Kick-off: driverless cart tug

We build transport vehicles to order for single factories. Car plants now ask us for a low driverless vehicle that drives under a wheeled kit cart, couples to it and tows it to the line. Plan on 60 a year. Price it in the middle of the market.

The carts exist. Their undersides are 385 mm over the floor, with 620 mm clear between the wheels. Two sockets, 32 to 34 mm in bore, open downward at that height. They lie on a diagonal, 830 mm apart along the cart and 420 mm across. The coupling must catch a socket that is 10 mm off, reach at least 20 mm into it at full size, and take a 2 kN jolt at either socket.

The vehicle tows 750 kg at 50 m/min, both ways, up a 1% slope and over 5 mm steps. It stops within 10 mm of its mark and turns on the spot in an 1,800 mm aisle. Some routes instead set a 300 kg rack on its back, on two runners 750 mm long and 420 mm apart. People will step on it, so allow 1,000 N anywhere on top.

It follows a magnetic line and floor tags, both read from 15 to 25 mm. The halls are dry. It runs seven hours on a charge, at 48 V to suit the plants' chargers. It must stop for people in its path to ISO 3691-4, in both directions.

Our service hoist lifts 250 kg. At the customer's plant one fitter changes worn tyres by hand, lifting no more than 25 kg.

We are a sheet-metal and machining shop. There is no money for press or injection tools, and our laser cannot cut slots much narrower than heavy plate is thick.

# The design

**What the carts and floors ask**

1. **Pull.** The vehicle's groups add up to 229 kg. With the cart that is 979 kg. Rolling at 2% takes 192 N, the slope 96 N and speeding up at 0.2 m/s² 196 N, together 484 N.

**Turning on the spot and running both ways**

2. **Two driven wheels at mid-length, four castors near the ends.** Wheel speeds steer it. With a fixed axle 505 mm off the middle and a steered wheel at the other end, it would sweep a 2.6 m circle. This layout sweeps its own length, 1,600 mm. At 550 mm wide it leaves 35 mm to the cart's wheels on each side.

3. **Upright motors.** Inboard of each bearing block 112 mm remain to the centre line, and the motor with brake and encoder is 124 mm long. It therefore stands on a 30:1 right-angle gearbox. 1.27 N·m × 30 × 0.85 gives 32 N·m a wheel, and the pull asks 484 × 0.08 / 2 = 19 N·m. At 3,000 rpm the 160 mm wheel runs 50 m/min. Two 6205 bearings carry the wheel, so the gearbox bears hardly any of its load. The outer one sees 643 × 76.5 / 33 = 1,490 N at full bump.

**Keeping grip on a poor floor**

4. **Sprung drive wheels.** Fixed wheels among four castors would hang free in a dip. A swing arm 118 mm long, pivoted at axle height, would shift 242 × 80 / 118 = 164 N of wheel load under drive. An upright profile rail shifts none. The spring gives 8.3 N/mm × 53 mm = 440 N, and the unit's own weight brings the wheel to 560 N. At a friction of 0.5 both wheels grip with 560 N, or 518 N over a 5 mm dip. Travel is 10 mm each way. The encoder's cap stands 13 mm under the deck, so 3 mm remain at the top.

5. **Weight left on the castors.** They keep about 1,130 N, which holds 1,130 × 0.467 = 528 N·m in pitch with the castors trailing inward. A hard stop at a friction of 0.76 asks about 300 N·m, mostly 652 N from the cart at 0.41 m. A steel frame and gel batteries supply this weight cheaply; a light frame would need ballast.

**Catching a cart that is not quite there**

6. **Two rising pins.** A lifting deck would raise 750 kg that already stands on wheels. The pins are 30 mm across and rise 50 mm, from 372 to 422 mm over the floor. Their 15 mm cones narrow to 11 mm, which enters a 32 mm socket that is 10 mm off.

7. **Spring up, crank down.** A screw drive would press on the cart if it missed the socket. Here a spring of 254 N (down) to 158 N (up) lifts the pin, and a crank roller presses it down. The crank needs about 206 N × 25 mm = 5.2 N·m, and the worm gear motor gives 6. The worm holds wherever it stops.

8. **Pin strength.** 2 kN at 407 mm puts 1,125 N on the lower bush. At the 20 mm stem's shoulder that makes 151 N·m and 192 MPa; quenched and tempered 42CrMo4 yields at about 750 MPa. One milled 6061 housing and the cap in its lower bore keep both bushes in line.

**A back that carries racks and feet**

9. **Deck and rails.** A 4 mm stainless deck and two 40 × 12 mm aluminium rails are bolted together. Each rail stands on a hitch boss and three posts. The inner posts stand on ears bent from 6 mm S355 bulkheads. A foot and the rack's share put 1,610 N on such an ear: 71.6 N·m / 372 mm³ = 193 MPa. S235 would leave little margin.

10. **Frame.** A 12 mm base carries four bulkheads, side and end walls, and two 8 mm castor bridges. The bulkheads also bound the battery bays, 206 mm long for 197 mm batteries. The laser needs 9 mm slots in the base for 6 mm tabs, so each tab is pushed to one edge and plug-welded.

11. **Hood.** One ABS sheet, 4 mm thick, is vacuum formed on a single tool. Folded steel would need many seams at the sloped ends. The forming asks for draft, here 1.5°, and rounded edges. Bonded ABS beams and ribs stand on walls and shelves under a foot.

**Power, stopping and cables**

12. **Batteries.** Four 12 V, 40 Ah gel batteries in series give 1,920 Wh. Each has a fuse on its plus post. Two contacts under the tail charge them and are dead until docked.

13. **Stopping.** Stop buttons, bumper edges and drive faults act on a safety relay that takes off the torque and drops two contactors in series. The brakes are fed through both, so they close. From 0.84 m/s the train needs 0.21 m to react and 0.84² / (2 × 0.572) = 0.62 m to brake. The 1.2 m field covers this, and also the 0.95 m down a 1% slope. With 518 N of grip there it is 1.03 m, and the scanner may err by 0.1 m, so a 1.0 m field would be too short. The speed monitor trips only at 0.9 m/s, from which it is 1.16 m plus that 0.1 m, so the field must be lengthened or the trip lowered.

14. **Cables.** They cross the bulkheads in grommets and the drive bay in a duct between the motors. Slack loops follow the suspension. Each end of the hood has one plug.

**Making**
- Frame: laser-cut, bent, tabbed and welded. Drive-unit holes and ear threads are made after welding, because welding moves them.
- Axle blocks, guide columns, hitch housings: milled 6061-T6. Block bearings share one bore.
- Axles and pins: turned and ground 42CrMo4. The pins are also hardened and chromed.
- Deck: laser-cut and folded. Rails: sawn flat bar.
- Hood: formed, routed, drilled and painted. Beams and ribs: routed ABS.
- Bought: motors, gearboxes, profile rails, castors, tyres, batteries, switchgear and sensors.

**Assembly and service**
1. Weld and coat the frame. Fit the isolator before the castors, while its studs can be reached.
2. Fit converters, drivers and pre-wired gear plates.
3. Build each drive unit on its foot, lower its two dowels into the base and fix four bolts.
4. Fit hitches, bumper, outer sensors and batteries.
5. Fit the equipped hood, plug it in, then fit deck and rails.
6. For a tyre, turn off the isolator, take off the deck, wind back the spring's screw, unplug the motor, undo the four bolts and lift the drive unit out through the hood's hatch. The tyre is pressed on its hub, so the fitter swaps the whole wheel.

**Check against the brief**
The model below still lacks the stronger castors, the larger batteries, the pin's fillet, the sooner bump stop or stiffer deck, and the longer field or lower speed trip named here, and must not be released without them.
- Cart fit: met. 13 mm clear with pins down, 22 mm of full-size pin in the socket.
- 10 mm catch: to be tested. The tip enters, and a loaded cart takes about 150 N to roll. At a friction of 0.3 the spring's 200 N, less the pin's weight of 13 N, push it aside with 187 / tan(32.3° + 16.7°) = 163 N. A bush friction of 0.1 leaves about 140 N a pin, so both must rise together. A 12 mm cone on a spring of 218 N would push with only about 115 N, even before bush friction.
- 2 kN jolt: the pin takes one, at 192 of 750 MPa. Its shoulder has no fillet in the model; it needs one, and its fatigue has to be worked out. The housing and the bulkhead are to be tested.
- Tow 750 kg at 50 m/min on 1%: steady running is met, 288 N against 518 N of grip over a 5 mm dip. Speeding up asks 484 N, too close at an assumed friction of 0.5, and is to be tested. Once a tyre is under 159 mm, 50 m/min needs over 3,000 rpm, which the motor's maker must confirm. At full 10 mm droop grip falls to 477 N, so on slopes, which floor tags announce, the controller must be set to 0.15 m/s², which asks 192 + 96 + 147 = 435 N.
- Curves: the castors hold 126 N·m in roll when they trail inward, and a 2 m curve at full speed asks 120 N·m. The controller therefore slows down to keep within 0.2 m/s² sideways, which asks 68 N·m.
- 5 mm step: two castors ask 273 N and rolling 192 N, together 465 N of the 560 N of grip. A standing start is missed on the slope, which adds 96 N, with the drive wheels against the step, where only 1,120 N × tan(26.6° − 20.4°) = 122 N of pull remain, and with a rack, when the castors ask about 980 N. It is also missed with the cart's wheels against the step: half the cart weighs 3,680 N, which on 150 mm wheels asks about 1,400 N. Crossing at speed is to be tested. After a stop against a step the controller must back off and take a run-up.
- 300 kg rack: the runners clear the pins by 25 mm. Evenly shared, a castor carries 1,020 N of its 1,470. If the frame rocks on two, each takes 2,030 N, so this is missed on uneven floors. That is 207 kg, or 218 kg if the vehicle grows to 250 kg, so 250 kg castors are needed, perhaps under higher bridges and in wider wells: today's wheels swing only 3 mm clear of the base.
- 1,000 N anywhere on top: deck ears met, at 193 of 355 MPa; the deck's middle and the hood's ends to be tested. Between the rails a 3 mm sheet may sag about 6 mm, while an encoder cap at full bump stands 3 mm below it. The 4 mm deck sags 6 × (3/4)³ = 2.5 mm. An uneven sheet can use up the 0.5 mm left, so the bump stop must act sooner or the deck be stiffened. Whether its 14 mm lips can be folded has to be tried; if not, they are folded longer and cut back. A hood beam alone would sag about 7 mm.
- 1,800 mm aisle: met, 1,600 mm.
- Stop within 10 mm: to be tested.
- Reading height: met, 20 and 22 mm, within 15 to 25.
- Seven hours: missed once the batteries age. New ones give 1,920 × 0.8 / 220 W = 7.0 h, to be tested. Aged to 80% they give 5.6 h, so 50 Ah batteries are needed; their fit in the bays has to be worked out. Aged as far, they give 2,400 × 0.8 × 0.8 / 220 W = 7.0 h, again with no reserve, so the 220 W must be measured, and the 50 Ah must hold at a seven-hour discharge.
- Plants' chargers: four 12 V batteries match their 48 V. Whether they suit gel, keep to the contacts' 10 A and reach under the tail has to be asked of the buyer.
- ISO 3691-4: missed until the field is lengthened or the speed monitor's trip lowered (point 13); then to be tested. Nose and tail each have a safety scanner, as an infrared sensor is not safety-rated. The aerial beside the nose's scanner is a 50 mm stub, which ends 42 mm above the scanner's window and so stays out of its view. The bumper edge works alone only up to 0.07 m/s: braking takes 4 of its 11 mm, so edge, relay and brakes must act in under 0.1 s, which is to be measured. Fields and stop buttons must also suit the cart's outline, which the buyer has yet to give.
- 250 kg: to be weighed. The estimate is 229 kg. The new batteries add about 13 kg, which leaves 8 kg for the new castors.
- 25 kg by hand: met on estimate. A drive unit is about 17 kg, the deck with its rails 20 kg, a battery 13 kg (about 16 kg in 50 Ah).
- Middle price at 60 a year: not costed; to be worked out before release.

design.py (build123d, millimetres) builds the pieces and their assembly, and ends with product, the parts list, where each made piece names the folder of its shop programs. Its other words: bodies: what moves as one, the first standing still; joins: how the copies of a body hold; joints: a tree, each at 0 in the pose drawn; stops: copies that meet at the end of a range; couples: gears, screws, belts and cables; followers: pushed along until they touch; rolls: how it runs on the floor; springs: their two ends; cables: drawn only; order: each copy with the way it comes from, and how far; show: about six seconds of the product at work; along: threaded on before the wire is fixed; carries: the load of its use; yearly: how many are made in a year; spec: the ratings, loads, sizes and flows of such a product; drives: what moves each axis; tools: tool points with their payload. Part 1 of 4:

FILE: design.py
"""Low-profile tunnel AGV: two driven wheels, four castors, two rising hitch pins. The nose is at -x.

The two halves are alike, turned half round about z: places are given for the nose and the left (-y) wheel.
"""
import functools
import math

from build123d import *


# Base and bumper
LENGTH, WIDTH = 1600, 550
END_X = (LENGTH - WIDTH) / 2  # centres of the half-round ends
BASE_R, BASE_T, BASE_TOP = 260, 12, 48
BASE_LOW = BASE_TOP - BASE_T
WELL_R, WELL_W, WELL_BACK = 220, 300, 620  # the D-shaped opening at each end
CARRIER_T, BUMPER_H, BUMPER_GAP = 4, 20, 0.5  # the gap is in degrees, at each tip
CARRIER_GAP = 2  # wider, for the leads of the safety edges
CARRIER_SCREW_X, CARRIER_SCREW_TURN, CARRIER_TAP = (-390, -130, 130, 390), 60, 12
JUNCTION_X, JUNCTION, JUNCTION_PITCH = 762, (16, 56, 14), 36
CHAIN_AT = (((-760, 48), -78), ((652, -208), 2))  # where each earthing chain hangs, and the way it trails
DRIVE_WELL, DRIVE_WELL_AT = (236, 204), (28, -132)
BATTERY_WELL = (140, 115, 75)

# Lower body
WALL_T, WALL_Y, CREASE_X, CORNER_X, CORNER_Y, SEAM_Y = 4, 255, 493, 610, 227, 195
INSIDE_Y = WALL_Y - WALL_T
WALL_TOP, WALL_STEP_X, WALL_END_TOP = 312, (420, 470), 208
WALL_WINDOWS = ((0, 260), (-269, 150), (269, 150))  # place and length, under the hood
WALL_WINDOW_Z, WALL_WINDOW_H = 254, 64
SKIRT_SCREW_Z, CORNER_SCREW = 195, (209, 192)
END_WALL_X, END_WALL_Y = CORNER_X - WALL_T, 215
SHELF_Z, SHELF_INSET, SHELF_HOLE = 212, 9, 20
STRIP_T, STRIP_LOW, STRIP_H, STRIP_RUN = 8, 63, 46, 100
WINDOW_AT, WINDOW = (201, 153), (86, 66)
WINDOW_SCREWS = [(WINDOW_AT[0] + x, WINDOW_AT[1] + z) for x in (-71, -50, 50, 71) for z in (-32, 32)]
PANE = (156, 78, 3)
PORT_AT, PORT_D = (301, 130), 26
SPARE_HOLES = ((-18, 108), (18, 108))
BLANKS, BLANK_HOLE, BLANK_HEAD = ((117, 76), (117, 117), (35, 156)), 18, (22, 1.5)  # blanking plugs in the nose wall
DATA_PLATE_AT, DATA_PLATE, RIVET_D, RIVET_HOLE, RIVET_PITCH = (160, 86), (62, 48, 1), 2, 2.1, (56, 42)
LINK_AT, LINK, LINK_PITCH = (140, 175), (46, 40, 22), 34
AERIAL_AT, AERIAL_L = (-628, -90), 50  # a stub, which ends above the scanner's view

# Bulkheads and castor bridges
TAB, TAB_PLAY, TAB_Y, WALL_TAB, WALL_TAB_Z = (40, 10), 0.2, 120, 30, 255  # tabs set the frame up for welding: length and depth in the base, length in the walls
BASE_SLOT = 9  # as narrow as the laser cuts in the base: a tab is pushed to the slot's edge nearer the middle, and plug-welded
BULKHEAD_T, BULKHEAD_TOP = 6, 300
INNER_X, OUTER_X = 160, 372
EAR_TOP, EAR_L, EAR_W, EAR_Y, EAR_R = 322, 64, 62, 213, 14
LANE_Y, SIGNAL_Z, POWER_Z, SERIES_Z, GROMMET_HOLE = 215, 270, 222, 240, 40
LANES = ((LANE_Y, SIGNAL_Z), (LANE_Y, POWER_Z), (0, SERIES_Z))
DUCT, DUCT_Z, DUCT_FLOOR, DUCT_TAB = (170, 56, 38), 208, 38, 24  # takes the cables across the drive bay, between the motors and away from the tyres
BRIDGE_X, BRIDGE_T, LEG_X, LEG_W = 450, 8, (462, 550), 100
RISER_AT, RISER_D = (-584, 0), 20  # where the floor sensors' leads come up

# Hood
HOOD_HALF, HOOD_TIP, HOOD_LOW, HOOD_TOP = 264, 770, 201, 326
SHOULDER_X, FACET, FACET_L, CORNER_R = 612, 40, 150, 80
RIDGE_X, SLOPE, EDGE_R = 552, 15, 10
HOOD_DRAFT, HOOD_T = 1.5, 4
HATCH, HATCH_R, HATCH_BAY, DRIVE_BAY = (1040, 344), 20, (60, 80), (330, 468)  # the bays let the battery straps and the drive units out
HOOD_SCREW_Y, HOOD_SEAT, POST_D = 232, (18, 1), 16  # the screws' seats are routed to thickness
HOOD_SLEEVE = (5.3, 8, HOOD_T - HOOD_SEAT[1])  # takes the screw's force off the plastic
RIB_T, RIB_GAP, RIB_X, RIB_Y = 10, 1, (655, 715), (-155, -70, 42, 155)  # bonded in; under a foot they stand on shelf and walls
BEAM_X, BEAM, BEAM_LEG = 536, (496, 56), 26
CONNECTOR_AT, CONNECTOR, CONNECTOR_FLANGE, CONNECTOR_PITCH = (-80, 294), (50, 22, 20), (72, 26, 3), 62  # all of an end's hood leads, within reach of the hatch
LAMP, LAMP_ALONG, LAMP_Z, LAMP_PITCH = (115, 28, 12), 80, 238, 98

# Panels: u runs to the operator's right, v up the slope from the ridge
DISPLAY_V, BEZEL, BEZEL_RIM, FASCIA_T = -58, (290, 84, 3), 11, 2
DISPLAY_CUT, DISPLAY_CUT_R, DISPLAY_SCREWS = (266, 60), 5, (278, 72)
BEZEL_MID_U = 24  # a further screw in each long side, by the first keypad's edge nearer the digits
DIGITS, DIGITS_AT = (50, 19, 12), [(u, v) for u in (-96, -40) for v in (12, -12)]
KEYPAD, KEYPAD_U = (50, 50, 1), (44, 100)
TAIL_SLOT, TAIL_SLOTS = (24, 7), [(u, -20) for u in KEYPAD_U]  # a keypad's flat tail and its plug pass fascia and board
DISPLAY_STUDS, DISPLAY_DROP, BOARD_T = (92, 72), 6, 1.6
BUTTON_V, BUTTON_HOLE = -144, 22.3  # IEC 60947-5-1 panel hole
START_U, SELECTOR_U, SOCKET_U, STOP_U, TAIL_BUTTON_U = -118, -80, 42, 98, (-100, 0)
SOCKET_FLANGE, SOCKET_PITCH, LEGEND_T = (30, 30, 2), 23, 1
CAP_AT = (-68, 224)

# Deck
DECK, DECK_TOP, DECK_T, DECK_LIP, DECK_SEAM = (1080, 486), 341, 4, 14, 0.5
RAIL, RAIL_Y, RAIL_PITCH, PAD_T = (890, 40, 12), 210, 207.5, 3
RAIL_COUNTERBORE, RAIL_HOLE = (11, 7), 34
PIN_X, PIN_D, PIN_TOP, PIN_CONE = 2 * RAIL_PITCH, 30, 372, (11, 15)
PINS = [(-PIN_X, -RAIL_Y), (PIN_X, RAIL_Y)]
POST_X = (-RAIL_PITCH, RAIL_PITCH, PIN_X)  # along the left rail

# Scanners, and the tail's fittings
SCANNER_X, SCANNER, SCANNER_PITCH = -652, (76, 80, 92), (50, 60)
ISOLATOR_AT, ISOLATOR, ISOLATOR_KNOB = (-165, 92), (48, 48, 26), (32, 16)
ISOLATOR_SCREWS, ISOLATOR_SPINDLE = ((-19, -19), (19, 19)), (16, 12)
ISOLATOR_PITCH, ISOLATOR_RISE, ISOLATOR_STUD = 26, 5, (6, 9)  # its two studs
PLINTH, PLINTH_PLAY, STUD_BOOT = (ISOLATOR_PITCH + 18, 18, 14), 0.3, (36, 19, 11.5, 1.5)  # the insulating plinth takes both studs through the wall and 10 beyond it
RESCUE_AT, RESCUE_THREAD, RESCUE_FLANGE, RESCUE_L, RESCUE_NUT = (-690, 70), (18, 1), (26, 5), 26, (22, 4)  # DIN ISO 4165 socket under the shelf
CONTACT_AT, CONTACT_PITCH, CONTACT_D, CONTACT_T = (-660, -120), 40, 30, 4  # under the shelf, where the charger's arm reaches
CONTACT_STUD, INSULATOR, INSULATOR_PITCH, CONTACT_CUT = (8, 28), (108, 44, 8), 92, (30, 70)

# Drive: z runs outward along the axle from the middle of the vehicle, y is up
WHEEL_D, WHEEL_W, TRACK, RATIO, TRAVEL = 160, 50, 400, 30, 10  # each wheel slides straight up and down by its travel
AXLE_Z = WHEEL_D / 2
WHEEL_IN = (TRACK - WHEEL_W) / 2
HUB_D, HUB_WEB, HUB_DISH, HUB_HOLES, HUB_RIM = 100, 32, 80, (6, 12, 60), 3
BLOCK_IN, BLOCK_W, BLOCK_BOSS, BLOCK_BACK, BLOCK_FLANGE, BLOCK_R = 112, 56, 84, 78, (18, 130), 12
BLOCK_MID = BLOCK_IN + BLOCK_W / 2
BEARING, BEARING_LIP = (25, 52, 15), (44, 4)  # 6205
BEARING_Z = (BLOCK_IN + BEARING_LIP[1], BLOCK_IN + BLOCK_W - BEARING_LIP[1] - BEARING[2])
SPACER_L = BEARING_Z[1] - BEARING_Z[0] - BEARING[2]
INNER_SPACER, OUTER_SPACER = (25.2, 32), (45, 51.8)
GEARBOX, GEARBOX_PITCH, GEARBOX_COUNTERBORE, MOTOR_SEAT = 80, 60, (11, 8), 120  # a planetary stage of 10:1 stands on a bevel stage of 3:1
MOTOR, MOTOR_PCD, MOTOR_PILOT, MOTOR_SHAFT = 60, 70, 50, (14, 30)  # 60 mm servo flange
STATOR_L, BRAKE_L, ENCODER_L = 70, 32, 22
CLAMP_R, CLAMP_SCREW = 17, (11.5, 4, -17)  # the gearbox input's collar
AXLE_START, AXLE_END, STUB_D, COLLAR_D, AXLE_THREAD = 60, 223, 19.98, 32, (20, 1)
AXLE_NUT = (32, 6.6, 9.6)  # GUK 20: diameter, height of thread and over the locking ring
JOURNAL_D, WHEEL_SEAT_D = 25.01, 24.98  # k6 and g6
AXLE_CENTRE = 4  # centre holes, for grinding
AXLE_CLIP, CLIP_SLOT = (25, 23.9), 1.3  # DIN 471 shaft and groove
WHEEL_KEY, STUB_KEY = (8, 7, 25, 4, WHEEL_IN + 16), (6, 6, 32, 3.5, AXLE_START + 25)  # DIN 6885: width, height, length, depth, place
DRIVER, DRIVER_Y, DRIVER_Z, DRIVER_PITCH = (120, 76, 35), 100, 130, 110

# Suspension: x from the axle, y from the axle block's middle, z from the floor
GUIDEWAY, GUIDEWAY_WAIST, GUIDEWAY_HOLE, GUIDEWAY_PITCH = (140, 23, 22), 16.6, (7, 11, 9), 60  # profile rail, size 25
CARRIAGE, CARRIAGE_STEEL, CARRIAGE_LIFT, CARRIAGE_PITCH, CARRIAGE_Z = (104.6, 48, 40), 78.6, 5.5, (50, 35), AXLE_Z + 90
COLUMN, COLUMN_TOP, COLUMN_GROOVE, COLUMN_PITCH, COLUMN_TAP, GUIDEWAY_TAP = (40, 50), 290, (23.1, 2), (20, 30), (8, 22), (6, 15)
GUIDEWAY_X = -BLOCK_BACK - CARRIAGE[2]
COLUMN_X = GUIDEWAY_X + COLUMN_GROOVE[1] - COLUMN[0] / 2
COLUMN_BACK = COLUMN_X - COLUMN[0] / 2
FOOT, FOOT_TONGUE, FOOT_PITCH, DOWEL = (60, 104, 12), (44, 32), (36, 80), (8, 20)
FOOT_X, FOOT_TOP = COLUMN_BACK + FOOT[0] / 2, BASE_TOP + FOOT[2]
PERCH_T, PERCH_NOSE = 15, 22
SPRING_POCKET, PRELOAD_L, PRELOAD_Z = (46, 3), 130, 320  # the screw takes up tyre wear; wound back, it leaves the spring slack
WHEEL_SPRING = {"wire": 5, "outer": 45, "active_coils": 12, "free_length": 153, "fitted_length": 100}  # 8.3 N/mm, 440 N; with the unit's weight, 560 N on the wheel
SPRING_LOW = AXLE_Z + BLOCK_BOSS / 2 - SPRING_POCKET[1]
SEAT_Z = SPRING_LOW + WHEEL_SPRING["fitted_length"]
STOP_RING = (24, 12.5, 10)
SEAT_FLANGE, SEAT_D, SEAT_HOLE = (48, 6), 33, 12.5
SEAT_L, SEAT_POCKET = WHEEL_SPRING["fitted_length"] - TRAVEL, (27, 8)  # the stop ring stands out of the pocket and cushions the end of the travel

# Castors
CASTOR_X, CASTOR_Y, CASTOR_WELL = 505, 150, 92
CASTOR_D, CASTOR_W, CASTOR_H, CASTOR_TRAIL = 100, 32, 128, 38
CASTOR_PLATE, CASTOR_PITCH = (100, 85, 3), (80, 60)
CASTOR_HUB, CASTOR_AXLE, CASTOR_SHEET, CASTOR_RACE = 44, 10, 2.5, (64, 10)
BRIDGE_TOP = CASTOR_H + BRIDGE_T

# Hitch: x and y from the pin's axis, z from the floor
STROKE, PIN_PLAY, STEM_D, STEM_LOW = 50, 0.08, 20, 100
HOUSING_BACK = PIN_X - OUTER_X - BULKHEAD_T
HOUSING, HOUSING_LOW, BOSS_D, SPRING_BORE = (80, 60), 160, 46, 40
YOKE_WAY, YOKE_WAY_Z, YOKE_WAY_R = 57, (218, 303), 8.5  # the window through the housing
BOSS_TOP = DECK_TOP - DECK_T
UPPER_BUSH, LOWER_BUSH, WIPER = (30, 34, 25), (20, 23, 20), (30, 40, 5)
HOUSING_BOLTS = [(y, z) for z in (200, 310) for y in (-20, 20)]
PIN_CAP, PIN_CAP_SPIGOT, PIN_CAP_PCD = (66, 8), (39.97, 14), 54
YOKE_TONGUE, YOKE_HEAD, YOKE_T, YOKE_END, YOKE_BORE = 40, (62, 12.5), 16, -22, 20.1
YOKE_SCREW, DOG, DOG_HOLE, DOG_DEPTH = (8, 16), (5.5, 4), 5.7, 3.5  # ISO 4028; its dog stands in a hole in the stem, and holds the pin in the yoke
YOKE_BUFFER = (YOKE_TONGUE, 52, 5)
YOKE_TOP, YOKE_NECK = YOKE_WAY_Z[1] - YOKE_BUFFER[2] - STROKE, HOUSING[1] / 2 + 0.5
PIN_SPRING_LOW = HOUSING_LOW + PIN_CAP_SPIGOT[1]
SPRING_GUIDE, SPRING_GUIDE_FLANGE = (20.5, 31, 40), (38, 2)  # bore, outside and length; it rides on the stem, and keeps the spring straight above the housing's bore
PIN_SPRING_TOP = YOKE_TOP - YOKE_T - SPRING_GUIDE_FLANGE[1]
PIN_SPRING = {"wire": 3, "outer": 38, "active_coils": 10, "free_length": 188, "fitted_length": PIN_SPRING_TOP - PIN_SPRING_LOW}  # 254 N down, 158 N up
ROLLER, ROLLER_STUD, ROLLER_GAP = (16, 11), (6, 16, 8), 0.6  # KR16 cam follower; its stud: diameter, length, plain part
THROW = STROKE / 2
CRANK_Z = YOKE_TOP + ROLLER[0] / 2 + THROW
CRANK_Y, CRANK_T, CRANK_HUB, CRANK_TIP = 45, 15, 12, 8  # it runs 2 clear of the yoke, and the roller's stud 2 clear of the motor mount
HITCH_SHAFT, HITCH_JOURNAL, HITCH_MOTOR_PCD = (10, 9, 22), (14, 7), 40  # the journal stands so far out of the gearhead, and is the crank's shoulder
HITCH_MOTOR_Y, GEARHEAD_SCREW_SINK = CRANK_Y + CRANK_T + HITCH_JOURNAL[1], 0.1
WORM_CASE, WORM_CASE_AT, WORM_OFFSET, HITCH_MOTOR = (62, 72, 44), (3, 8), 22, (42, 85)
MOUNT_Z, MOUNT_FOOT, MOUNT_BOLTS = (240, 320), 72, ((122, 255), (122, 305))
SWITCH_L, SWITCH_GAP, SWITCH_THREAD = 45, 2, (12, 1)
UP_SWITCH_Z = YOKE_TOP + STROKE - 7  # the yoke's edge reaches it 7 before the pin is up
DOWN_SWITCH_Z, STEM_GAP = STEM_LOW + 2, 1.5  # under the cap, far from the spring: the pin's own end reaches it 2 before it is down
SWITCH_BRACKET, SWITCH_BRACKET_Y, SWITCH_BRACKET_LOW = (54, 3), (11.5, 36), DOWN_SWITCH_Z - 14

# Batteries
BATTERY, BATTERY_Y, POST_AT, POST_H = (197, 165, 170), 83, (72, 50), 4
HANDLE_WELL, HANDLE_BAR, HANDLE_Y = (100, 80, 28), (18, 8), -20
FUSE, FUSE_REACH, BOOT = (22, 22, 14), 26, (74, 28, 30)
BATTERY_X = (INNER_X + BULKHEAD_T + OUTER_X) / 2
TRAY, TRAY_T, TRAY_BED = (204, 404, 28), 1.5, 336
STRAP_W, STRAP_T, STRAP_Y, STRAP_BOLT_Y = 40, 3, 170, 188
CUSHION_T, CUSHION_SQUEEZE = 10, 3  # takes up the batteries' scatter in height
BATTERY_LOW = BASE_TOP + TRAY_T

# Electrics
GEAR_X, GEAR_PLATE, GEAR_LIFT = -515, (120, 450, 4), 10
GEAR_POSTS = [(GEAR_X + x, y) for x in (-50, 50) for y in (-206, 206)]
GEAR_TOP = BRIDGE_TOP + GEAR_LIFT + GEAR_PLATE[2]
DIN_RAIL, DIN_Y, DIN_SCREW_Y = (35, 27, 7.5, 1), (-224, 114), (-170, 88)  # EN 60715 TH35: width, back, depth, sheet
DIN_TOP = GEAR_TOP + DIN_RAIL[2]
IO_BOARD, IO_Y, IO_PITCH, IO_LIFT = (110, 80), 158, (100, 70), 10
IO_TOP = GEAR_TOP + IO_LIFT + BOARD_T
IO_PLUGS = {"supply": (32, 31), "hood": (-4, 31), "data link": (-46, 12), "guide": (-46, -12),
            "stop circuit": (37, -31), "hitch motor": (22, -31), "pin up": (4, -31), "pin down": (-14, -31)}
DISPLAY_PLUG, KEYPAD_PLUGS = (6, 0), [(u, -8) for u in KEYPAD_U]
CONVERTER, CONVERTER_Y, CONVERTER_Z, CONVERTER_PITCH = (150, 98, 38), 104, 184, 138
# Rail-mounted units: width along the rail, length, height, place
TERMINALS, RADIO, SAFETY, PLC = (54, 96, 75, -173), (40, 90, 70, -126), (45, 96, 75, -83.5), (130, 90, 70, 28)
SPEED_MONITOR, CHARGE_RELAY, RELEASE_RELAY = (24, 96, 75, -49), (18, 84, 70, -137), (18, 84, 70, -209)
CONTACTOR, CONTACTOR_Y = (45, 80, 70), (-105.5, -60.5)  # first and second channel
POLE = 18  # DIN 43880 module
BREAKER, BREAKER_Y = (2 * POLE, 84, 70), [-20 + 2 * POLE * k for k in range(4)]  # drives, charge, tail converter, nose converter
END_CLAMP, END_CLAMP_Y = (5, 48, 28), ((-202.5, 95.5), (-220.5, 108.5))  # nose, tail
TERMINAL_PITCH, TERMINAL_ROWS, PLUG_H = 8, (6, 16), 7
GUIDE_X, GUIDE, GUIDE_PITCH, GUIDE_SHIM = -555, (30, 130, 12), 100, 4
READER, READER_PITCH = (80, 50, 14), 60
EDGE_LEAD, CLIP = [(-JUNCTION_X, 0), (-750, -80), (-685, -164), (-609, -164), (-609, -20)], (16, 12, 8)  # under the base, round its opening
READER_BEND, READER_CLIP_Y, READER_CLIP_Z = (185, 64), (30, 155), 140  # the tag reader's lead is clipped along the inner bulkhead's foot and up it, clear of the tyre
SWITCH_CLIP_AT, SWITCH_LEAD_Z = (20, 150), 210  # the lower pin switch's lead is clipped to the outer bulkhead, clear of the castor's swing

UP, DOWN, AHEAD, ASTERN, LEFT, RIGHT = (0, 0, 1), (0, 0, -1), (-1, 0, 0), (1, 0, 0), (0, -1, 0), (0, 1, 0)
ON_BASE = (Align.CENTER, Align.CENTER, Align.MIN)
UNDER = (Align.CENTER, Align.CENTER, Align.MAX)
CLEARANCE, COUNTERSINK = {3: 3.4, 4: 4.5, 5: 5.5, 6: 6.6, 8: 9}, {3: 6.8, 4: 9.2, 8: 18.2}


def aim(at, way):
    """A place whose z points that way."""
    return Plane(origin=at, z_dir=way).location


def polar(radius, degrees):
    return radius * math.cos(math.radians(degrees)), radius * math.sin(math.radians(degrees))


def grid(pitch, centre=(0, 0)):
    return [(centre[0] + i * pitch[0] / 2, centre[1] + j * pitch[1] / 2) for i in (-1, 1) for j in (-1, 1)]


def ring(radius, count, start=0):
    return [polar(radius, start + 360 * k / count) for k in range(count)]


def both(points):
    """The points of the nose, and their fellows at the tail."""
    return [(s * x, s * y) for s in (1, -1) for x, y in points]


HALVES = (Location(), Rot(0, 0, 180))
NOSE, TAIL = HALVES
DRIVE = Pos(0, 0, AXLE_Z) * Plane.XZ.location
MOTOR_PLACE = DRIVE * Pos(0, MOTOR_SEAT, BLOCK_IN - GEARBOX / 2) * Rot(-90, 0, 0)
STRUT = Pos(0, -BLOCK_MID)
HITCH = Pos(-PIN_X, -RAIL_Y)
CRANK_AXIS = HITCH * Plane((0, 0, CRANK_Z), DOWN, RIGHT).location  # x points to the roller
PANEL = Plane((-RIDGE_X, 0, HOOD_TOP), LEFT, (-math.sin(math.radians(SLOPE)), 0, math.cos(math.radians(SLOPE)))).location
DISPLAY = PANEL * Pos(0, DISPLAY_V)
END_FACE = Plane((-END_WALL_X, 0, 0), RIGHT, ASTERN).location  # x is the vehicle's y, y is up, z points inward
LEFT_FACE = Pos(0, -WALL_Y) * Plane.XZ.location  # z points outward
CASTORS = [Pos(x, y, CASTOR_H) * Rot(0, 0, 180) for x, y in grid((2 * CASTOR_X, 2 * CASTOR_Y))]
BATTERIES = [Pos(x, y, BATTERY_LOW) * Rot(0, 0, 0 if y > 0 else 180) for x, y in grid((2 * BATTERY_X, 2 * BATTERY_Y))]


def lamp_place(side):
    """On the hood's corner facet, at the nose; side is -1 on the left."""
    run, rise = polar(LAMP_ALONG, FACET)
    level = Vector(-math.sin(math.radians(FACET)), side * math.cos(math.radians(FACET)), 0)
    lean = math.tan(math.radians(HOOD_DRAFT))
    at = Vector(-SHOULDER_X - run, side * (HOOD_HALF - rise), LAMP_Z) - level * lean * (LAMP_Z - HOOD_LOW)
    return Plane(at, Vector(UP).cross(level), level + Vector(0, 0, lean)).location


def carrier_screws(radius):
    """Places round the left half of the base, pointing outward."""
    z = BASE_TOP - BASE_T / 2
    out, along = polar(1, CARRIER_SCREW_TURN)
    return [aim((x, -radius, z), LEFT) for x in CARRIER_SCREW_X] + [aim((s * (END_X + radius * along), -radius * out, z), (s * along, -out, 0)) for s in (-1, 1)]


LAMPS = [lamp_place(side) for side in (-1, 1)]
BASE_TAPS = {4: both([(GUIDE_X, s * GUIDE_PITCH / 2) for s in (-1, 1)] + [(-JUNCTION_X, s * JUNCTION_PITCH / 2) for s in (-1, 1)] + [(READER_PITCH / 2, 0)]),
             5: [at for at, _ in CHAIN_AT], 8: grid((2 * BATTERY_X, 2 * STRAP_BOLT_Y))}
BASE_LEADS = {14: both([(-JUNCTION_X, 0)]) + [(0, 0)]}
COLUMN_SCREWS, FOOT_BOLTS, FOOT_DOWELS = grid(COLUMN_PITCH, (COLUMN_X, 0)), grid(FOOT_PITCH, (FOOT_X, 0)), [(FOOT_X, s * FOOT_PITCH[1] / 2) for s in (-1, 1)]
GUIDEWAY_SCREWS = [k * GUIDEWAY_PITCH for k in (-1, 0, 1)]
DRIVE_TAPS, DRIVE_DOWELS = {8: both([(x, y - BLOCK_MID) for x, y in FOOT_BOLTS])}, {DOWEL[0] + 0.05: both([(x, y - BLOCK_MID) for x, y in FOOT_DOWELS])}
ISOLATOR_STUDS = [(s * ISOLATOR_PITCH / 2, ISOLATOR_RISE) for s in (1, -1)]
ISOLATOR_RISERS = [(RISER_AT[0] - 2, ISOLATOR_AT[0] + y) for y, _ in ISOLATOR_STUDS]
BRIDGE_TAPS = {8: [at for s in (-1, 1) for at in grid(CASTOR_PITCH, (-CASTOR_X, s * CASTOR_Y))], 5: GEAR_POSTS}
GEAR_TAPS = {4: [(GEAR_X, y) for y in DIN_SCREW_Y], 3: grid(IO_PITCH, (GEAR_X, IO_Y))}
INNER_TAPS = {4: [(DRIVER_Y + s * DRIVER_PITCH / 2, DRIVER_Z) for s in (-1, 1)]}
OUTER_TAPS = {6: [(y - RAIL_Y, z) for y, z in MOUNT_BOLTS], 4: [(CONVERTER_Y + s * CONVERTER_PITCH / 2, CONVERTER_Z) for s in (-1, 1)]}
CORNER_SCREWS = [(s * CORNER_SCREW[0], CORNER_SCREW[1]) for s in (-1, 1)]
INSULATOR_HOLES = {CLEARANCE[4]: [(s * INSULATOR_PITCH / 2, 0) for s in (-1, 1)], 8.4: [(s * CONTACT_PITCH / 2, 0) for s in (-1, 1)]}
LINK_SCREWS = [(LINK_AT[0] + s * LINK_PITCH / 2, LINK_AT[1]) for s in (-1, 1)]
INSULATOR_SCREWS = [(CONTACT_AT[0], CONTACT_AT[1] + s * INSULATOR_PITCH / 2) for s in (-1, 1)]
SCANNER_HOLES = {SHELF_HOLE: [(SCANNER_X, 0)], CLEARANCE[5]: grid(SCANNER_PITCH, (SCANNER_X, 0))}
NOSE_TAPS, TAIL_TAPS = {4: LINK_SCREWS}, {4: LINK_SCREWS + [(ISOLATOR_AT[0] + y, ISOLATOR_AT[1] + z) for y, z in ISOLATOR_SCREWS]}
PLATE_RIVETS = {RIVET_HOLE: grid(RIVET_PITCH, DATA_PLATE_AT)}
BEZEL_MID_SCREWS = [(BEZEL_MID_U, s * DISPLAY_SCREWS[1] / 2) for s in (-1, 1)]
BEZEL_SCREWS = grid(DISPLAY_SCREWS) + BEZEL_MID_SCREWS
IO_SCREWS, DISPLAY_POSTS = grid(IO_PITCH), grid(DISPLAY_SCREWS) + grid(DISPLAY_STUDS)
HOOD_POSTS = both([(x, -RAIL_Y) for x in POST_X])
HOOD_SCREWS = both([(x, -HOOD_SCREW_Y) for x in POST_X])
NOSE_HOLES = [(u, BUTTON_V) for u in (START_U, SELECTOR_U, SOCKET_U, STOP_U)]
TAIL_HOLES = [(u, BUTTON_V) for u in (*TAIL_BUTTON_U, STOP_U)]
SOCKET_SCREWS = grid((SOCKET_PITCH, SOCKET_PITCH), (SOCKET_U, BUTTON_V))


def ear_taps(x, sides):
    """Tapped holes in the ears of the bulkhead at x: deck screws and hood screws."""
    at = x - (RAIL_PITCH if x == INNER_X else PIN_X)
    return {6: [(at, s * RAIL_Y) for s in sides], 5: [(at, s * HOOD_SCREW_Y) for s in sides]}


# Sketches that several pieces share

def offset_line(points, distance):
    """The polyline that runs at that distance to the left."""
    points = [Vector(p) for p in points]
    lefts = [Vector(UP).cross(b - a).normalized() for a, b in zip(points, points[1:])]
    return [p + (a + b) * distance / (1 + a.dot(b)) for p, a, b in zip(points, [lefts[0], *lefts], [*lefts, lefts[-1]])]


def bent(points, thickness, radius):
    """Section of a bent sheet: one face runs through the points, the metal lies to its left."""
    near, far = [Vector(p) for p in points], offset_line(points, thickness)
    with BuildSketch() as section:
        with BuildLine():
            Polyline(*near, *far[::-1], close=True)
        make_face()
        for k in range(1, len(near) - 1):
            turns_left = (near[k] - near[k - 1]).cross(near[k + 1] - near[k]).Z > 0
            for corner, r in ((near[k], radius + thickness * turns_left), (far[k], radius + thickness * (not turns_left))):
                fillet(section.vertices().sort_by_distance(corner)[0], r)
    return section.sketch


def outline(points, radius=0):
    """A closed polygon, its corners rounded."""
    with BuildSketch() as shape:
        with BuildLine():
            Polyline(*points, close=True)
        make_face()
        if radius:
            fillet(shape.vertices(), radius)
    return shape.sketch


def discs(table):
    """Circles, from a table of diameter: places."""
    with BuildSketch() as shape:
        for d, places in table.items():
            with Locations(*places):
                Circle(d / 2)
    return shape.sketch


def turned(profile):
    """A solid of revolution about z, from (radius, z) corners."""
    with BuildPart() as piece:
        with BuildSketch(Plane.XZ):
            add(outline(profile))
        revolve(axis=Axis.Z)
    return piece.part


def sleeve_profile(bore, outside, length, edge=0.4):
    r, big = bore / 2, outside / 2
    return [(r + edge, 0), (big - edge, 0), (big, edge), (big, length - edge), (big - edge, length), (r + edge, length), (r, length - edge), (r, edge)]


def tube(bore, outside, length):
    with BuildPart() as piece:
        Cylinder(outside / 2, length, align=ON_BASE)
        Hole(bore / 2)
    return piece.part


def plate(size, centre=(0, 0), holes=None, radius=3):
    """A flat plate on z = 0."""
    with BuildPart() as piece:
        with BuildSketch():
            with Locations(centre):
                RectangleRounded(size[0], size[1], radius)
            if holes:
                add(discs(holes), mode=Mode.SUBTRACT)
        extrude(amount=size[2])
    return piece.part


def hood_plan(inset=0):
    run, rise = polar(FACET_L, FACET)
    x, y = SHOULDER_X + run, HOOD_HALF - rise
    with BuildSketch() as plan:
        with BuildLine():
            for s in (1, -1):
                Polyline((x, s * y), (SHOULDER_X, s * HOOD_HALF), (-SHOULDER_X, s * HOOD_HALF), (-x, s * y))
                ThreePointArc((s * x, y), (s * HOOD_TIP, 0), (s * x, -y))
        make_face()
        fillet(plan.vertices(), CORNER_R)
        if inset:
            offset(amount=-inset)
    return plan.sketch


# Welded frame

def make_base_plate():
    with BuildPart() as base:
        with BuildSketch(Plane.XY.offset(BASE_LOW)):
            SlotCenterToCenter(2 * END_X, 2 * BASE_R)
            with Locations(*grid((2 * CASTOR_X, 2 * CASTOR_Y))):
                Circle(CASTOR_WELL, mode=Mode.SUBTRACT)
            with Locations(*both([DRIVE_WELL_AT])):
                RectangleRounded(*DRIVE_WELL, 15, mode=Mode.SUBTRACT)
            with Locations(*both([(x + BASE_SLOT / 2, s * TAB_Y) for x in (INNER_X, OUTER_X) for s in (-1, 1)] + [(x + BASE_SLOT / 2, 0) for x in LEG_X])):
                Rectangle(BASE_SLOT, TAB[0] + 2 * TAB_PLAY, mode=Mode.SUBTRACT)
            with Locations(*grid((2 * BATTERY_X, 2 * BATTERY_WELL[2]))):
                RectangleRounded(*BATTERY_WELL[:2], 15, mode=Mode.SUBTRACT)
            for table in (BASE_TAPS, DRIVE_TAPS, DRIVE_DOWELS, BASE_LEADS, {RISER_D: both([RISER_AT])}):
                add(discs(table), mode=Mode.SUBTRACT)
        extrude(amount=BASE_T)
        for s in (-1, 1):
            with BuildSketch() as well:
                with Locations((s * END_X, 0)):
                    Circle(WELL_R)
                with Locations((s * (WELL_BACK + WELL_R / 2), 0)):
                    Rectangle(WELL_R, WELL_W, mode=Mode.INTERSECT)
                fillet(well.vertices().filter_by(lambda v: abs(v.Y) > 1), 25)
            extrude(amount=BASE_TOP, mode=Mode.SUBTRACT)
        with Locations(*[half * place for half in HALVES for place in carrier_screws(BASE_R)]):
            Cylinder(2, CARRIER_TAP, align=UNDER, mode=Mode.SUBTRACT)  # M4, for the bumper carriers
    return base.part


WALL_LINE = [(-CORNER_X, -SEAM_Y), (-CORNER_X, -CORNER_Y), (-CREASE_X, -WALL_Y), (CREASE_X, -WALL_Y), (CORNER_X, -CORNER_Y), (CORNER_X, -SEAM_Y)]


def side_wall(with_window):
    top = [(WALL_STEP_X[0], WALL_TOP), (WALL_STEP_X[1], WALL_END_TOP), (HOOD_TIP, WALL_END_TOP), (HOOD_TIP, 0)]
    with BuildPart() as wall:
        with BuildSketch(Plane.XY.offset(BASE_TOP)):
            add(bent(WALL_LINE, WALL_T, WALL_T))
        extrude(amount=WALL_TOP)
        with BuildSketch(Plane.XZ):
            add(outline(top + [(-x, z) for x, z in top[::-1]], 10))
            for x, length in WALL_WINDOWS:
                with Locations((x, WALL_WINDOW_Z)):
                    RectangleRounded(length, WALL_WINDOW_H, 15, mode=Mode.SUBTRACT)
            with Locations(*[(s * (x + BULKHEAD_T / 2), WALL_TAB_Z) for x in (INNER_X, OUTER_X) for s in (-1, 1)]):
                Rectangle(BULKHEAD_T + 2 * TAB_PLAY, WALL_TAB + 2 * TAB_PLAY, mode=Mode.SUBTRACT)
            add(discs({CLEARANCE[6]: [(0, SKIRT_SCREW_Z)]}), mode=Mode.SUBTRACT)
            if with_window:
                with Locations(WINDOW_AT):
                    RectangleRounded(*WINDOW, 5, mode=Mode.SUBTRACT)
                add(discs({PORT_D: [PORT_AT], CLEARANCE[3]: WINDOW_SCREWS}), mode=Mode.SUBTRACT)
        extrude(amount=WIDTH, mode=Mode.INTERSECT)
        with BuildSketch(Plane.YZ):
            add(discs({CLEARANCE[5]: [(-CORNER_SCREW[0], CORNER_SCREW[1])]}))
        extrude(amount=HOOD_TIP, both=True, mode=Mode.SUBTRACT)
    return wall.part


def make_left_wall():
    return side_wall(with_window=True)


def make_right_wall():
    return side_wall(with_window=False)


def end_wall(holes, shelf_holes, cut_out=None, slot=None):
    """The wall, and the shelf that closes the hood's overhang from below."""
    with BuildPart() as wall:
        with BuildSketch(Plane.XZ):
            add(bent([(-HOOD_TIP, SHELF_Z), (-END_WALL_X, SHELF_Z), (-END_WALL_X, BASE_TOP)], WALL_T, WALL_T))
        extrude(amount=END_WALL_Y, both=True)
        with BuildSketch():
            add(hood_plan(SHELF_INSET))
            add(discs(shelf_holes), mode=Mode.SUBTRACT)
            if cut_out:
                with Locations(CONTACT_AT):
                    RectangleRounded(*cut_out, 6, mode=Mode.SUBTRACT)
        extrude(amount=HOOD_TOP, mode=Mode.INTERSECT)
        with BuildSketch(Plane(END_FACE)):
            add(discs(holes))
            add(discs({CLEARANCE[5]: CORNER_SCREWS, 8: [LINK_AT]}))
            if slot:
                with Locations((ISOLATOR_AT[0], ISOLATOR_AT[1] + ISOLATOR_RISE)):
                    SlotOverall(*slot)
        extrude(amount=WALL_T, mode=Mode.SUBTRACT)
    return wall.part


def make_nose_wall():
    return end_wall({**NOSE_TAPS, **PLATE_RIVETS, 5.5: SPARE_HOLES, BLANK_HOLE: BLANKS}, {**SCANNER_HOLES, 8.2: [AERIAL_AT]})


def make_tail_wall():
    shelf = {**SCANNER_HOLES, 4: INSULATOR_SCREWS, RESCUE_THREAD[0] + 0.4: [RESCUE_AT]}
    return end_wall(TAIL_TAPS, shelf, CONTACT_CUT, [size + 2 * PLINTH_PLAY for size in PLINTH[:2]])


def bulkhead(x, edge, windows, holes, sides, slot=None):
    """Stands on the base with its face at x = 0; its ears are bent toward -x and carry hood and deck."""
    with BuildPart() as piece:
        with BuildSketch(Plane.YZ):
            add(outline(edge))
            with Locations((TAB_Y, BASE_TOP), (-TAB_Y, BASE_TOP)):
                Rectangle(TAB[0], 2 * TAB[1])
            with Locations((0, WALL_TAB_Z)):
                Rectangle(2 * WALL_Y, WALL_TAB)
            if slot:
                with Locations(slot[0]):
                    Rectangle(*slot[1], mode=Mode.SUBTRACT)
            for at, size in windows:
                with Locations(at):
                    RectangleRounded(*size, 15, mode=Mode.SUBTRACT)
            add(discs(holes), mode=Mode.SUBTRACT)
        extrude(amount=-BULKHEAD_T)
        with BuildSketch(*[Plane.XZ.offset(-s * EAR_Y) for s in sides]):
            add(bent([(0, BULKHEAD_TOP), (0, EAR_TOP), (-EAR_L, EAR_TOP)], BULKHEAD_T, EAR_R))
        extrude(amount=EAR_W / 2, both=True)
        with BuildSketch(Plane.XY.offset(EAR_TOP)):
            add(discs(ear_taps(x, sides)))
        extrude(amount=-BULKHEAD_T, mode=Mode.SUBTRACT)
    return piece.part


BULKHEAD_FOOT = [(INSIDE_Y - 10, BASE_TOP), (INSIDE_Y, BASE_TOP + 10)]  # clears the wall's weld
BULKHEAD_CORNER = [(INSIDE_Y, BULKHEAD_TOP)]


def flipped(points):
    return [(-y, z) for y, z in points[::-1]]


def make_inner_bulkhead():
    low, high = WINDOW_AT[1] - 43, WINDOW_AT[1] + 43
    notch = [(INSIDE_Y, low), (INSIDE_Y - 46, low), (INSIDE_Y - 46, high), (INSIDE_Y, high)]  # for the side data link
    windows, slot = [((-110, 130), (220, 110)), ((DRIVER_Y, DRIVER_Z), (70, 110))], ((0, DUCT_Z + WALL_T / 2), (DUCT_TAB + 2 * TAB_PLAY, WALL_T + 2 * TAB_PLAY))
    return bulkhead(INNER_X, BULKHEAD_FOOT + notch + BULKHEAD_CORNER + flipped(BULKHEAD_FOOT + BULKHEAD_CORNER), windows, {**INNER_TAPS, GROMMET_HOLE: LANES}, (-1, 1), slot)


def make_outer_bulkhead():
    hitch_pad = [(-50, BULKHEAD_TOP), (-70, MOUNT_Z[1]), (-INSIDE_Y + 6, MOUNT_Z[1]), (-INSIDE_Y, WALL_TOP)]
    holes = {**OUTER_TAPS, GROMMET_HOLE: LANES, CLEARANCE[8]: [(y - RAIL_Y, z) for y, z in HOUSING_BOLTS]}
    return bulkhead(OUTER_X, BULKHEAD_FOOT + BULKHEAD_CORNER + hitch_pad + flipped(BULKHEAD_FOOT), [((-75, 140), (170, 130)), ((CONVERTER_Y, 170), (100, 180))], holes, (1,))


def make_cable_duct():
    """A trough on z = 0, whose floor runs on into both inner bulkheads."""
    half = DUCT[1] / 2
    with BuildPart() as duct:
        with BuildSketch(Plane.YZ):
            add(bent([(-half, DUCT[2]), (-half, 0), (half, 0), (half, DUCT[2])], WALL_T, WALL_T))
        extrude(amount=DUCT[0] / 2, both=True)
        fillet(duct.edges().filter_by(Axis.Y).group_by(Axis.Z)[-1], 12)
        with BuildSketch():
            Rectangle(2 * INNER_X, DUCT_FLOOR)
            Rectangle(2 * (INNER_X + BULKHEAD_T), DUCT_TAB)
        extrude(amount=WALL_T)
    return duct.part


def make_bridge_leg():
    """Sets a castor bridge's place and height; its face is at x = 0."""
    with BuildPart() as leg:
        with BuildSketch(Plane.YZ):
            with Locations((0, BASE_TOP)):
                Rectangle(LEG_W, CASTOR_H - BASE_TOP, align=(Align.CENTER, Align.MIN))
                Rectangle(TAB[0], 2 * TAB[1])
            with Locations((0, CASTOR_H)):
                Rectangle(TAB[0], 2 * (BRIDGE_T - 1))
        extrude(amount=-BULKHEAD_T)
    return leg.part


def make_castor_bridge():
    crease, corner = offset_line(WALL_LINE, WALL_T + 0.05)[2:0:-1]
    near = crease + (corner - crease) * 0.8
    edge = [(-BRIDGE_X, INSIDE_Y), (crease.X + 1, INSIDE_Y), (crease.X - 1, -crease.Y - 0.3), (near.X, -near.Y), (WALL_T - END_WALL_X, END_WALL_Y - 10)]
    with BuildPart() as bridge:
        with BuildSketch(Plane.XY.offset(CASTOR_H)):
            add(outline(edge + [(x, -y) for x, y in edge[::-1]]))
            add(discs({**BRIDGE_TAPS, RISER_D: [RISER_AT, *ISOLATOR_RISERS]}), mode=Mode.SUBTRACT)
            with Locations(*[(-x - BULKHEAD_T / 2, 0) for x in LEG_X]):
                Rectangle(BULKHEAD_T + 2 * TAB_PLAY, TAB[0] + 2 * TAB_PLAY, mode=Mode.SUBTRACT)
            with Locations((-CASTOR_X - 5, 0)):
                RectangleRounded(60, 170, 20, mode=Mode.SUBTRACT)
        extrude(amount=BRIDGE_T)
    return bridge.part


# Drive

def block_outline():
    half, front, top = BLOCK_BOSS / 2, BLOCK_FLANGE[0] - BLOCK_BACK, BLOCK_FLANGE[1]
    with BuildSketch() as shape:
        add(outline([(half, -half), (half, half), (front, half), (front, top), (-BLOCK_BACK, top), (-BLOCK_BACK, 0), (-half, 0), (-half, -half)]))
        fillet(shape.vertices().filter_by(lambda v: v.X > -BLOCK_BACK + 1 and v.Y < top - 1), BLOCK_R)
    return shape.sketch


FLANGE_SCREWS = grid(CARRIAGE_PITCH, (CARRIAGE_Z - AXLE_Z, BLOCK_W / 2))  # up from the axle, and across the block


def make_axle_block():
    """Holds the axle's bearings and the gearbox; its flange is screwed to the carriage."""
    with BuildPart() as block:
        extrude(block_outline(), BLOCK_W, dir=UP)
        with Locations(aim((0, 0, 0), DOWN)):
            CounterBoreHole(BEARING_LIP[0] / 2, BEARING[1] / 2, BLOCK_W - BEARING_LIP[1])
        chamfer(block.edges().filter_by(GeomType.CIRCLE).filter_by(lambda e: e.radius == BEARING[1] / 2 and e.arc_center.Z < 1), 0.5)
        with Locations((0, 0, BLOCK_W)), GridLocations(GEARBOX_PITCH, GEARBOX_PITCH, 2, 2):
            CounterBoreHole(CLEARANCE[6] / 2, GEARBOX_COUNTERBORE[0] / 2, GEARBOX_COUNTERBORE[1])
        with Locations(aim((0, BLOCK_BOSS / 2, BLOCK_W / 2), RIGHT)):
            Cylinder(SPRING_POCKET[0] / 2, SPRING_POCKET[1], align=UNDER, mode=Mode.SUBTRACT)
        with Locations(*[aim((-BLOCK_BACK, y, z), AHEAD) for y, z in FLANGE_SCREWS]):
            Hole(CLEARANCE[6] / 2, BLOCK_FLANGE[0] + 1)
    return block.part


JOURNAL_START, COLLAR_START, SEAT_END = BLOCK_IN + 0.5, BEARING_Z[1] + BEARING[2], WHEEL_IN + HUB_WEB - 0.5
AXLE_INNER_END = [(STUB_D / 2 - 1, AXLE_START), (STUB_D / 2, AXLE_START + 1), (STUB_D / 2, JOURNAL_START), (JOURNAL_D / 2 - 0.5, JOURNAL_START),
                  (JOURNAL_D / 2, JOURNAL_START + 0.5), (JOURNAL_D / 2, COLLAR_START), (COLLAR_D / 2, COLLAR_START)]
AXLE_OUTER_END = [(AXLE_THREAD[0] / 2 - 1, AXLE_END), (AXLE_THREAD[0] / 2, AXLE_END - 1), (AXLE_THREAD[0] / 2, SEAT_END), (WHEEL_SEAT_D / 2 - 0.5, SEAT_END),
                  (WHEEL_SEAT_D / 2, SEAT_END - 0.5), (WHEEL_SEAT_D / 2, WHEEL_IN), (COLLAR_D / 2, WHEEL_IN)]
AXLE_GROOVES = ((AXLE_CLIP[1], BEARING_Z[0] - CLIP_SLOT, CLIP_SLOT), (18.4, SEAT_END, 2.5))  # circlip, thread relief: diameter, start, width


def key_place(key, shaft):
    return Plane((round(shaft) / 2 - key[3], 0, key[4]), UP, ASTERN)


def groove(diameter, start, width):
    """What a grooving tool takes away."""
    return Pos(0, 0, start) * tube(diameter, 2 * diameter, width)

def make_axle():
    """Its bearings locate it; the keyed stub floats lengthwise in the gearbox."""
    r = AXLE_CENTRE / 2
    with BuildPart() as axle:
        add(turned([(0, AXLE_START + r), (r, AXLE_START), *AXLE_INNER_END, *AXLE_OUTER_END[::-1], (r, AXLE_END), (0, AXLE_END - r)]))
        for size in AXLE_GROOVES:
            add(groove(*size), mode=Mode.SUBTRACT)
        for key, shaft in ((WHEEL_KEY, WHEEL_SEAT_D), (STUB_KEY, STUB_D)):
            with BuildSketch(key_place(key, shaft)):
                SlotOverall(key[2], key[0])
            extrude(amount=key[1], mode=Mode.SUBTRACT)
    return axle.part


HUB_L, TYRE_SEAT = WHEEL_W + HUB_RIM, HUB_D / 2 + 0.1  # 0.2 tight in the tyre's band
HUB_OUTSIDE = [(HUB_D / 2 - 1, 0), (TYRE_SEAT, 2), (TYRE_SEAT, WHEEL_W), (HUB_D / 2 + HUB_RIM, WHEEL_W), (HUB_D / 2 + HUB_RIM, HUB_L)]
HUB_DISH_PROFILE = [(HUB_DISH / 2 + 1, HUB_L), (HUB_DISH / 2, HUB_L - 1), (HUB_DISH / 2, HUB_WEB), (BEARING[0] / 2, HUB_WEB)]
HUB_BORE = [(BEARING[0] / 2 + 0.8, 0), (BEARING[0] / 2, 0.8), (BEARING[0] / 2, HUB_WEB)]
HUB_KEYWAY = BEARING[0] / 2 + 3.3


def make_wheel_hub():
    with BuildPart() as hub:
        add(turned(HUB_OUTSIDE + HUB_DISH_PROFILE + HUB_BORE[1::-1]))
        with PolarLocations(HUB_HOLES[2] / 2, HUB_HOLES[0], 30):
            Hole(HUB_HOLES[1] / 2)
        Box(HUB_KEYWAY, WHEEL_KEY[0], HUB_WEB, align=(Align.MIN, Align.CENTER, Align.MIN), mode=Mode.SUBTRACT)
    return hub.part


def make_inner_spacer():
    return turned(sleeve_profile(*INNER_SPACER, SPACER_L))


def make_outer_spacer():
    return turned(sleeve_profile(*OUTER_SPACER, SPACER_L))


def make_guide_column():
    """The rail lies in a groove down its face; foot and perch are screwed to its ends."""
    with BuildPart() as column:
        with Locations((COLUMN_X, 0, FOOT_TOP)):
            Box(*COLUMN, COLUMN_TOP - FOOT_TOP, align=ON_BASE)
        with Locations((GUIDEWAY_X, 0, FOOT_TOP)):
            Box(*COLUMN_GROOVE[::-1], COLUMN_TOP - FOOT_TOP, align=(Align.MIN, Align.CENTER, Align.MIN), mode=Mode.SUBTRACT)
        with Locations(*[aim((GUIDEWAY_X, 0, CARRIAGE_Z + z), ASTERN) for z in GUIDEWAY_SCREWS]):
            Cylinder(GUIDEWAY_TAP[0] / 2, GUIDEWAY_TAP[1], align=UNDER, mode=Mode.SUBTRACT)
        with Locations(*[aim((x, y, z), way) for x, y in COLUMN_SCREWS for z, way in ((FOOT_TOP, DOWN), (COLUMN_TOP, UP))]):
            Cylinder(COLUMN_TAP[0] / 2, COLUMN_TAP[1], align=UNDER, mode=Mode.SUBTRACT)
    return column.part


def make_column_foot():
    """On z = 0. Two dowels set the wheel's toe, and four bolts beside the column are all that holds a drive unit in; the tongue carries the droop stop."""
    with BuildPart() as foot:
        with BuildSketch() as plan:
            with Locations((FOOT_X, 0)):
                Rectangle(*FOOT[:2])
            with Locations((FOOT_X + (FOOT[0] + FOOT_TONGUE[0]) / 2, 0)):
                Rectangle(*FOOT_TONGUE)
            fillet(plan.vertices(), 4)
            add(discs({CLEARANCE[8]: FOOT_BOLTS, DOWEL[0]: FOOT_DOWELS}), mode=Mode.SUBTRACT)
        extrude(amount=FOOT[2])
        with Locations(*[aim((x, y, 0), DOWN) for x, y in COLUMN_SCREWS]):
            CounterSinkHole(CLEARANCE[8] / 2, COUNTERSINK[8] / 2, counter_sink_angle=90)
    return foot.part


SEAT_PROFILE = [(SEAT_D / 2 - 1, -SEAT_L), (SEAT_D / 2, 1 - SEAT_L), (SEAT_D / 2, 0), (SEAT_FLANGE[0] / 2, 0), (SEAT_FLANGE[0] / 2, SEAT_FLANGE[1])]
SEAT_FLOOR = PRELOAD_Z - PRELOAD_L - SEAT_Z


def make_spring_seat():
    """Guides the spring; its rim is the bump stop, which keeps the motor off the deck. The preload screw stands in its hole."""
    r, top, pocket, roof = SEAT_HOLE / 2, SEAT_FLANGE[1], SEAT_POCKET[0] / 2, SEAT_POCKET[1] - SEAT_L
    return turned([(0, roof), (pocket, roof), (pocket, -SEAT_L), *SEAT_PROFILE, (r + 1, top), (r, top - 1), (r, SEAT_FLOOR), (0, SEAT_FLOOR)])


def make_spring_perch():
    """On z = 0; reaches from the column over the axle, where it is tapped M12."""
    return plate((PERCH_NOSE - COLUMN_BACK, COLUMN[1], PERCH_T), ((PERCH_NOSE + COLUMN_BACK) / 2, 0), {CLEARANCE[8]: COLUMN_SCREWS, 12: [(0, 0)]}, 5)


def coil(spring):
    return tube(spring["outer"] - 2 * spring["wire"], spring["outer"], spring["fitted_length"])


def make_wheel_spring():
    return coil(WHEEL_SPRING)


def make_stop_ring():
    return tube(STOP_RING[1], STOP_RING[0], STOP_RING[2])


# Hitch

HOUSING_FRONT = HOUSING_BACK - HOUSING[0]
UPPER_BUSH_Z, BUSH_SHOULDER = BOSS_TOP - WIPER[2] - UPPER_BUSH[2], PIN_D + 1
HOUSING_TAP, PIN_CAP_TAP, PIN_CAP_SCREWS = (8, 16), (5, 14), ring(PIN_CAP_PCD / 2, 4, 45)  # thread and depth


def yoke_way():
    with BuildSketch(Plane.XZ) as window:
        with Locations((0, sum(YOKE_WAY_Z) / 2)):
            RectangleRounded(YOKE_WAY, YOKE_WAY_Z[1] - YOKE_WAY_Z[0], YOKE_WAY_R)
    return window.sketch


def make_hitch_housing():
    """A closed frame, which keeps the pin's two bushes in line whatever the bulkhead does."""
    with BuildPart() as housing:
        with Locations((HOUSING_BACK - HOUSING[0] / 2, 0, HOUSING_LOW)):
            Box(*HOUSING, EAR_TOP - HOUSING_LOW, align=ON_BASE)
        extrude(yoke_way(), HOUSING[1], both=True, mode=Mode.SUBTRACT)
        with Locations((0, 0, EAR_TOP)):
            Cylinder(BOSS_D / 2, BOSS_TOP - EAR_TOP, align=ON_BASE)  # passes the hood and props the deck
        with Locations((0, 0, BOSS_TOP)):
            CounterBoreHole(BUSH_SHOULDER / 2, UPPER_BUSH[1] / 2, BOSS_TOP - UPPER_BUSH_Z)
            Cylinder(WIPER[1] / 2, WIPER[2], align=UNDER, mode=Mode.SUBTRACT)
        with Locations((0, 0, HOUSING_LOW)):
            Cylinder(SPRING_BORE / 2, YOKE_WAY_Z[0] - HOUSING_LOW, align=ON_BASE, mode=Mode.SUBTRACT)
        rims = housing.edges().filter_by(GeomType.CIRCLE).group_by(Axis.Z)
        chamfer(rims[0] + rims[-1], 0.5)
        with Locations(*[aim((HOUSING_BACK, y, z), ASTERN) for y, z in HOUSING_BOLTS]):
            Cylinder(HOUSING_TAP[0] / 2, HOUSING_TAP[1], align=UNDER, mode=Mode.SUBTRACT)
        with Locations(*[(x, y, HOUSING_LOW) for x, y in PIN_CAP_SCREWS]):
            Cylinder(PIN_CAP_TAP[0] / 2, PIN_CAP_TAP[1], align=ON_BASE, mode=Mode.SUBTRACT)
        with Locations(aim((0, 0, UP_SWITCH_Z), AHEAD)):
            Cylinder(SWITCH_THREAD[0] / 2, -HOUSING_FRONT, align=ON_BASE, mode=Mode.SUBTRACT)
    return housing.part


PIN_CAP_OUTSIDE = [(PIN_CAP_SPIGOT[0] / 2 - 0.5, PIN_CAP_SPIGOT[1]), (PIN_CAP_SPIGOT[0] / 2, PIN_CAP_SPIGOT[1] - 0.5), (PIN_CAP_SPIGOT[0] / 2, 0), (PIN_CAP[0] / 2, 0), (PIN_CAP[0] / 2, -PIN_CAP[1])]
LOWER_BUSH_Z = PIN_CAP_SPIGOT[1] - LOWER_BUSH[2]
PIN_CAP_BORE = [(LOWER_BUSH[1] / 2 + 0.5, PIN_CAP_SPIGOT[1]), (LOWER_BUSH[1] / 2, PIN_CAP_SPIGOT[1] - 0.5), (LOWER_BUSH[1] / 2, LOWER_BUSH_Z),
                (STEM_D / 2 + 0.5, LOWER_BUSH_Z), (STEM_D / 2 + 0.5, -PIN_CAP[1])]


def make_pin_cap():
    """Holds the lower bush, and pushes the spring up the housing's bore as it goes on."""
    with BuildPart() as cap:
        add(turned(PIN_CAP_OUTSIDE + PIN_CAP_BORE[::-1]))
        with Locations(*PIN_CAP_SCREWS):
            Hole(CLEARANCE[5] / 2)
    return cap.part


HEAD_R, STEM_R = (PIN_D - PIN_PLAY) / 2, (STEM_D - PIN_PLAY) / 2
PIN_HEAD = [(PIN_CONE[0] / 2, PIN_TOP), (HEAD_R, PIN_TOP - PIN_CONE[1]), (HEAD_R, YOKE_TOP)]
PIN_STEM = [(STEM_R - 1, STEM_LOW), (STEM_R, STEM_LOW + 1), (STEM_R, YOKE_TOP)]
DRILL_POINT = 0.3  # of the diameter
DOG_HOLE_AT, DOG_HOLE_TIP = aim((0, -STEM_D / 2, YOKE_TOP - YOKE_T / 2), LEFT), DOG_DEPTH + DRILL_POINT * DOG[0]  # the dog tightens on the hole's cone


def make_hitch_pin():
    with BuildPart() as pin:
        add(turned([(0, STEM_LOW), *PIN_STEM, *PIN_HEAD[::-1], (0, PIN_TOP)]))
        with Locations(DOG_HOLE_AT):
            add(turned([(0, -DOG_HOLE_TIP), (DOG_HOLE / 2, DRILL_POINT * DOG_HOLE - DOG_HOLE_TIP), (DOG_HOLE / 2, 0), (0, 0)]), mode=Mode.SUBTRACT)
    return pin.part


YOKE_LEAD_IN = 21.5


def make_pin_yoke():
    """Its tongue holds the pin; the crank's roller runs on its head, which slides by the housing's side."""
    side = [(YOKE_TONGUE / 2, YOKE_END), (YOKE_TONGUE / 2, YOKE_NECK), (YOKE_HEAD[0] / 2, YOKE_NECK), (YOKE_HEAD[0] / 2, YOKE_NECK + YOKE_HEAD[1])]
    with BuildPart() as yoke:
        extrude(outline(side + [(-x, y) for x, y in side[::-1]], 1.5), YOKE_T, dir=DOWN)
        CounterSinkHole(YOKE_BORE / 2, YOKE_LEAD_IN / 2, counter_sink_angle=90)
        with Locations(aim((0, 0, -YOKE_T / 2), LEFT)):
            Cylinder(YOKE_SCREW[0] / 2, -YOKE_END, align=ON_BASE, mode=Mode.SUBTRACT)
    return yoke.part


def make_yoke_buffer():
    """Lies on the yoke's tongue at z = 0, and catches a pin that was held down and springs up into the cart's socket."""
    return plate(YOKE_BUFFER, (0, YOKE_END + YOKE_BUFFER[1] / 2), {BUSH_SHOULDER: [(0, 0)]})


SPRING_GUIDE_PROFILE = [(SPRING_GUIDE[1] / 2 - 2, -SPRING_GUIDE[2]), (SPRING_GUIDE[1] / 2, 4 - SPRING_GUIDE[2]), (SPRING_GUIDE[1] / 2, -SPRING_GUIDE_FLANGE[1]),
                        (SPRING_GUIDE_FLANGE[0] / 2, -SPRING_GUIDE_FLANGE[1]), (SPRING_GUIDE_FLANGE[0] / 2, 0)]
SPRING_GUIDE_BORE = [(SPRING_GUIDE[0] / 2 + 0.5, 0), (SPRING_GUIDE[0] / 2, -0.5), (SPRING_GUIDE[0] / 2, -SPRING_GUIDE[2])]


def make_spring_guide():
    """Its flange lies between spring and yoke, at z = 0."""
    return turned(SPRING_GUIDE_PROFILE + SPRING_GUIDE_BORE)


PIN_CAP_LOW, SWITCH_BRACKET_SCREWS = HOUSING_LOW - PIN_CAP[1], PIN_CAP_SCREWS[:2]
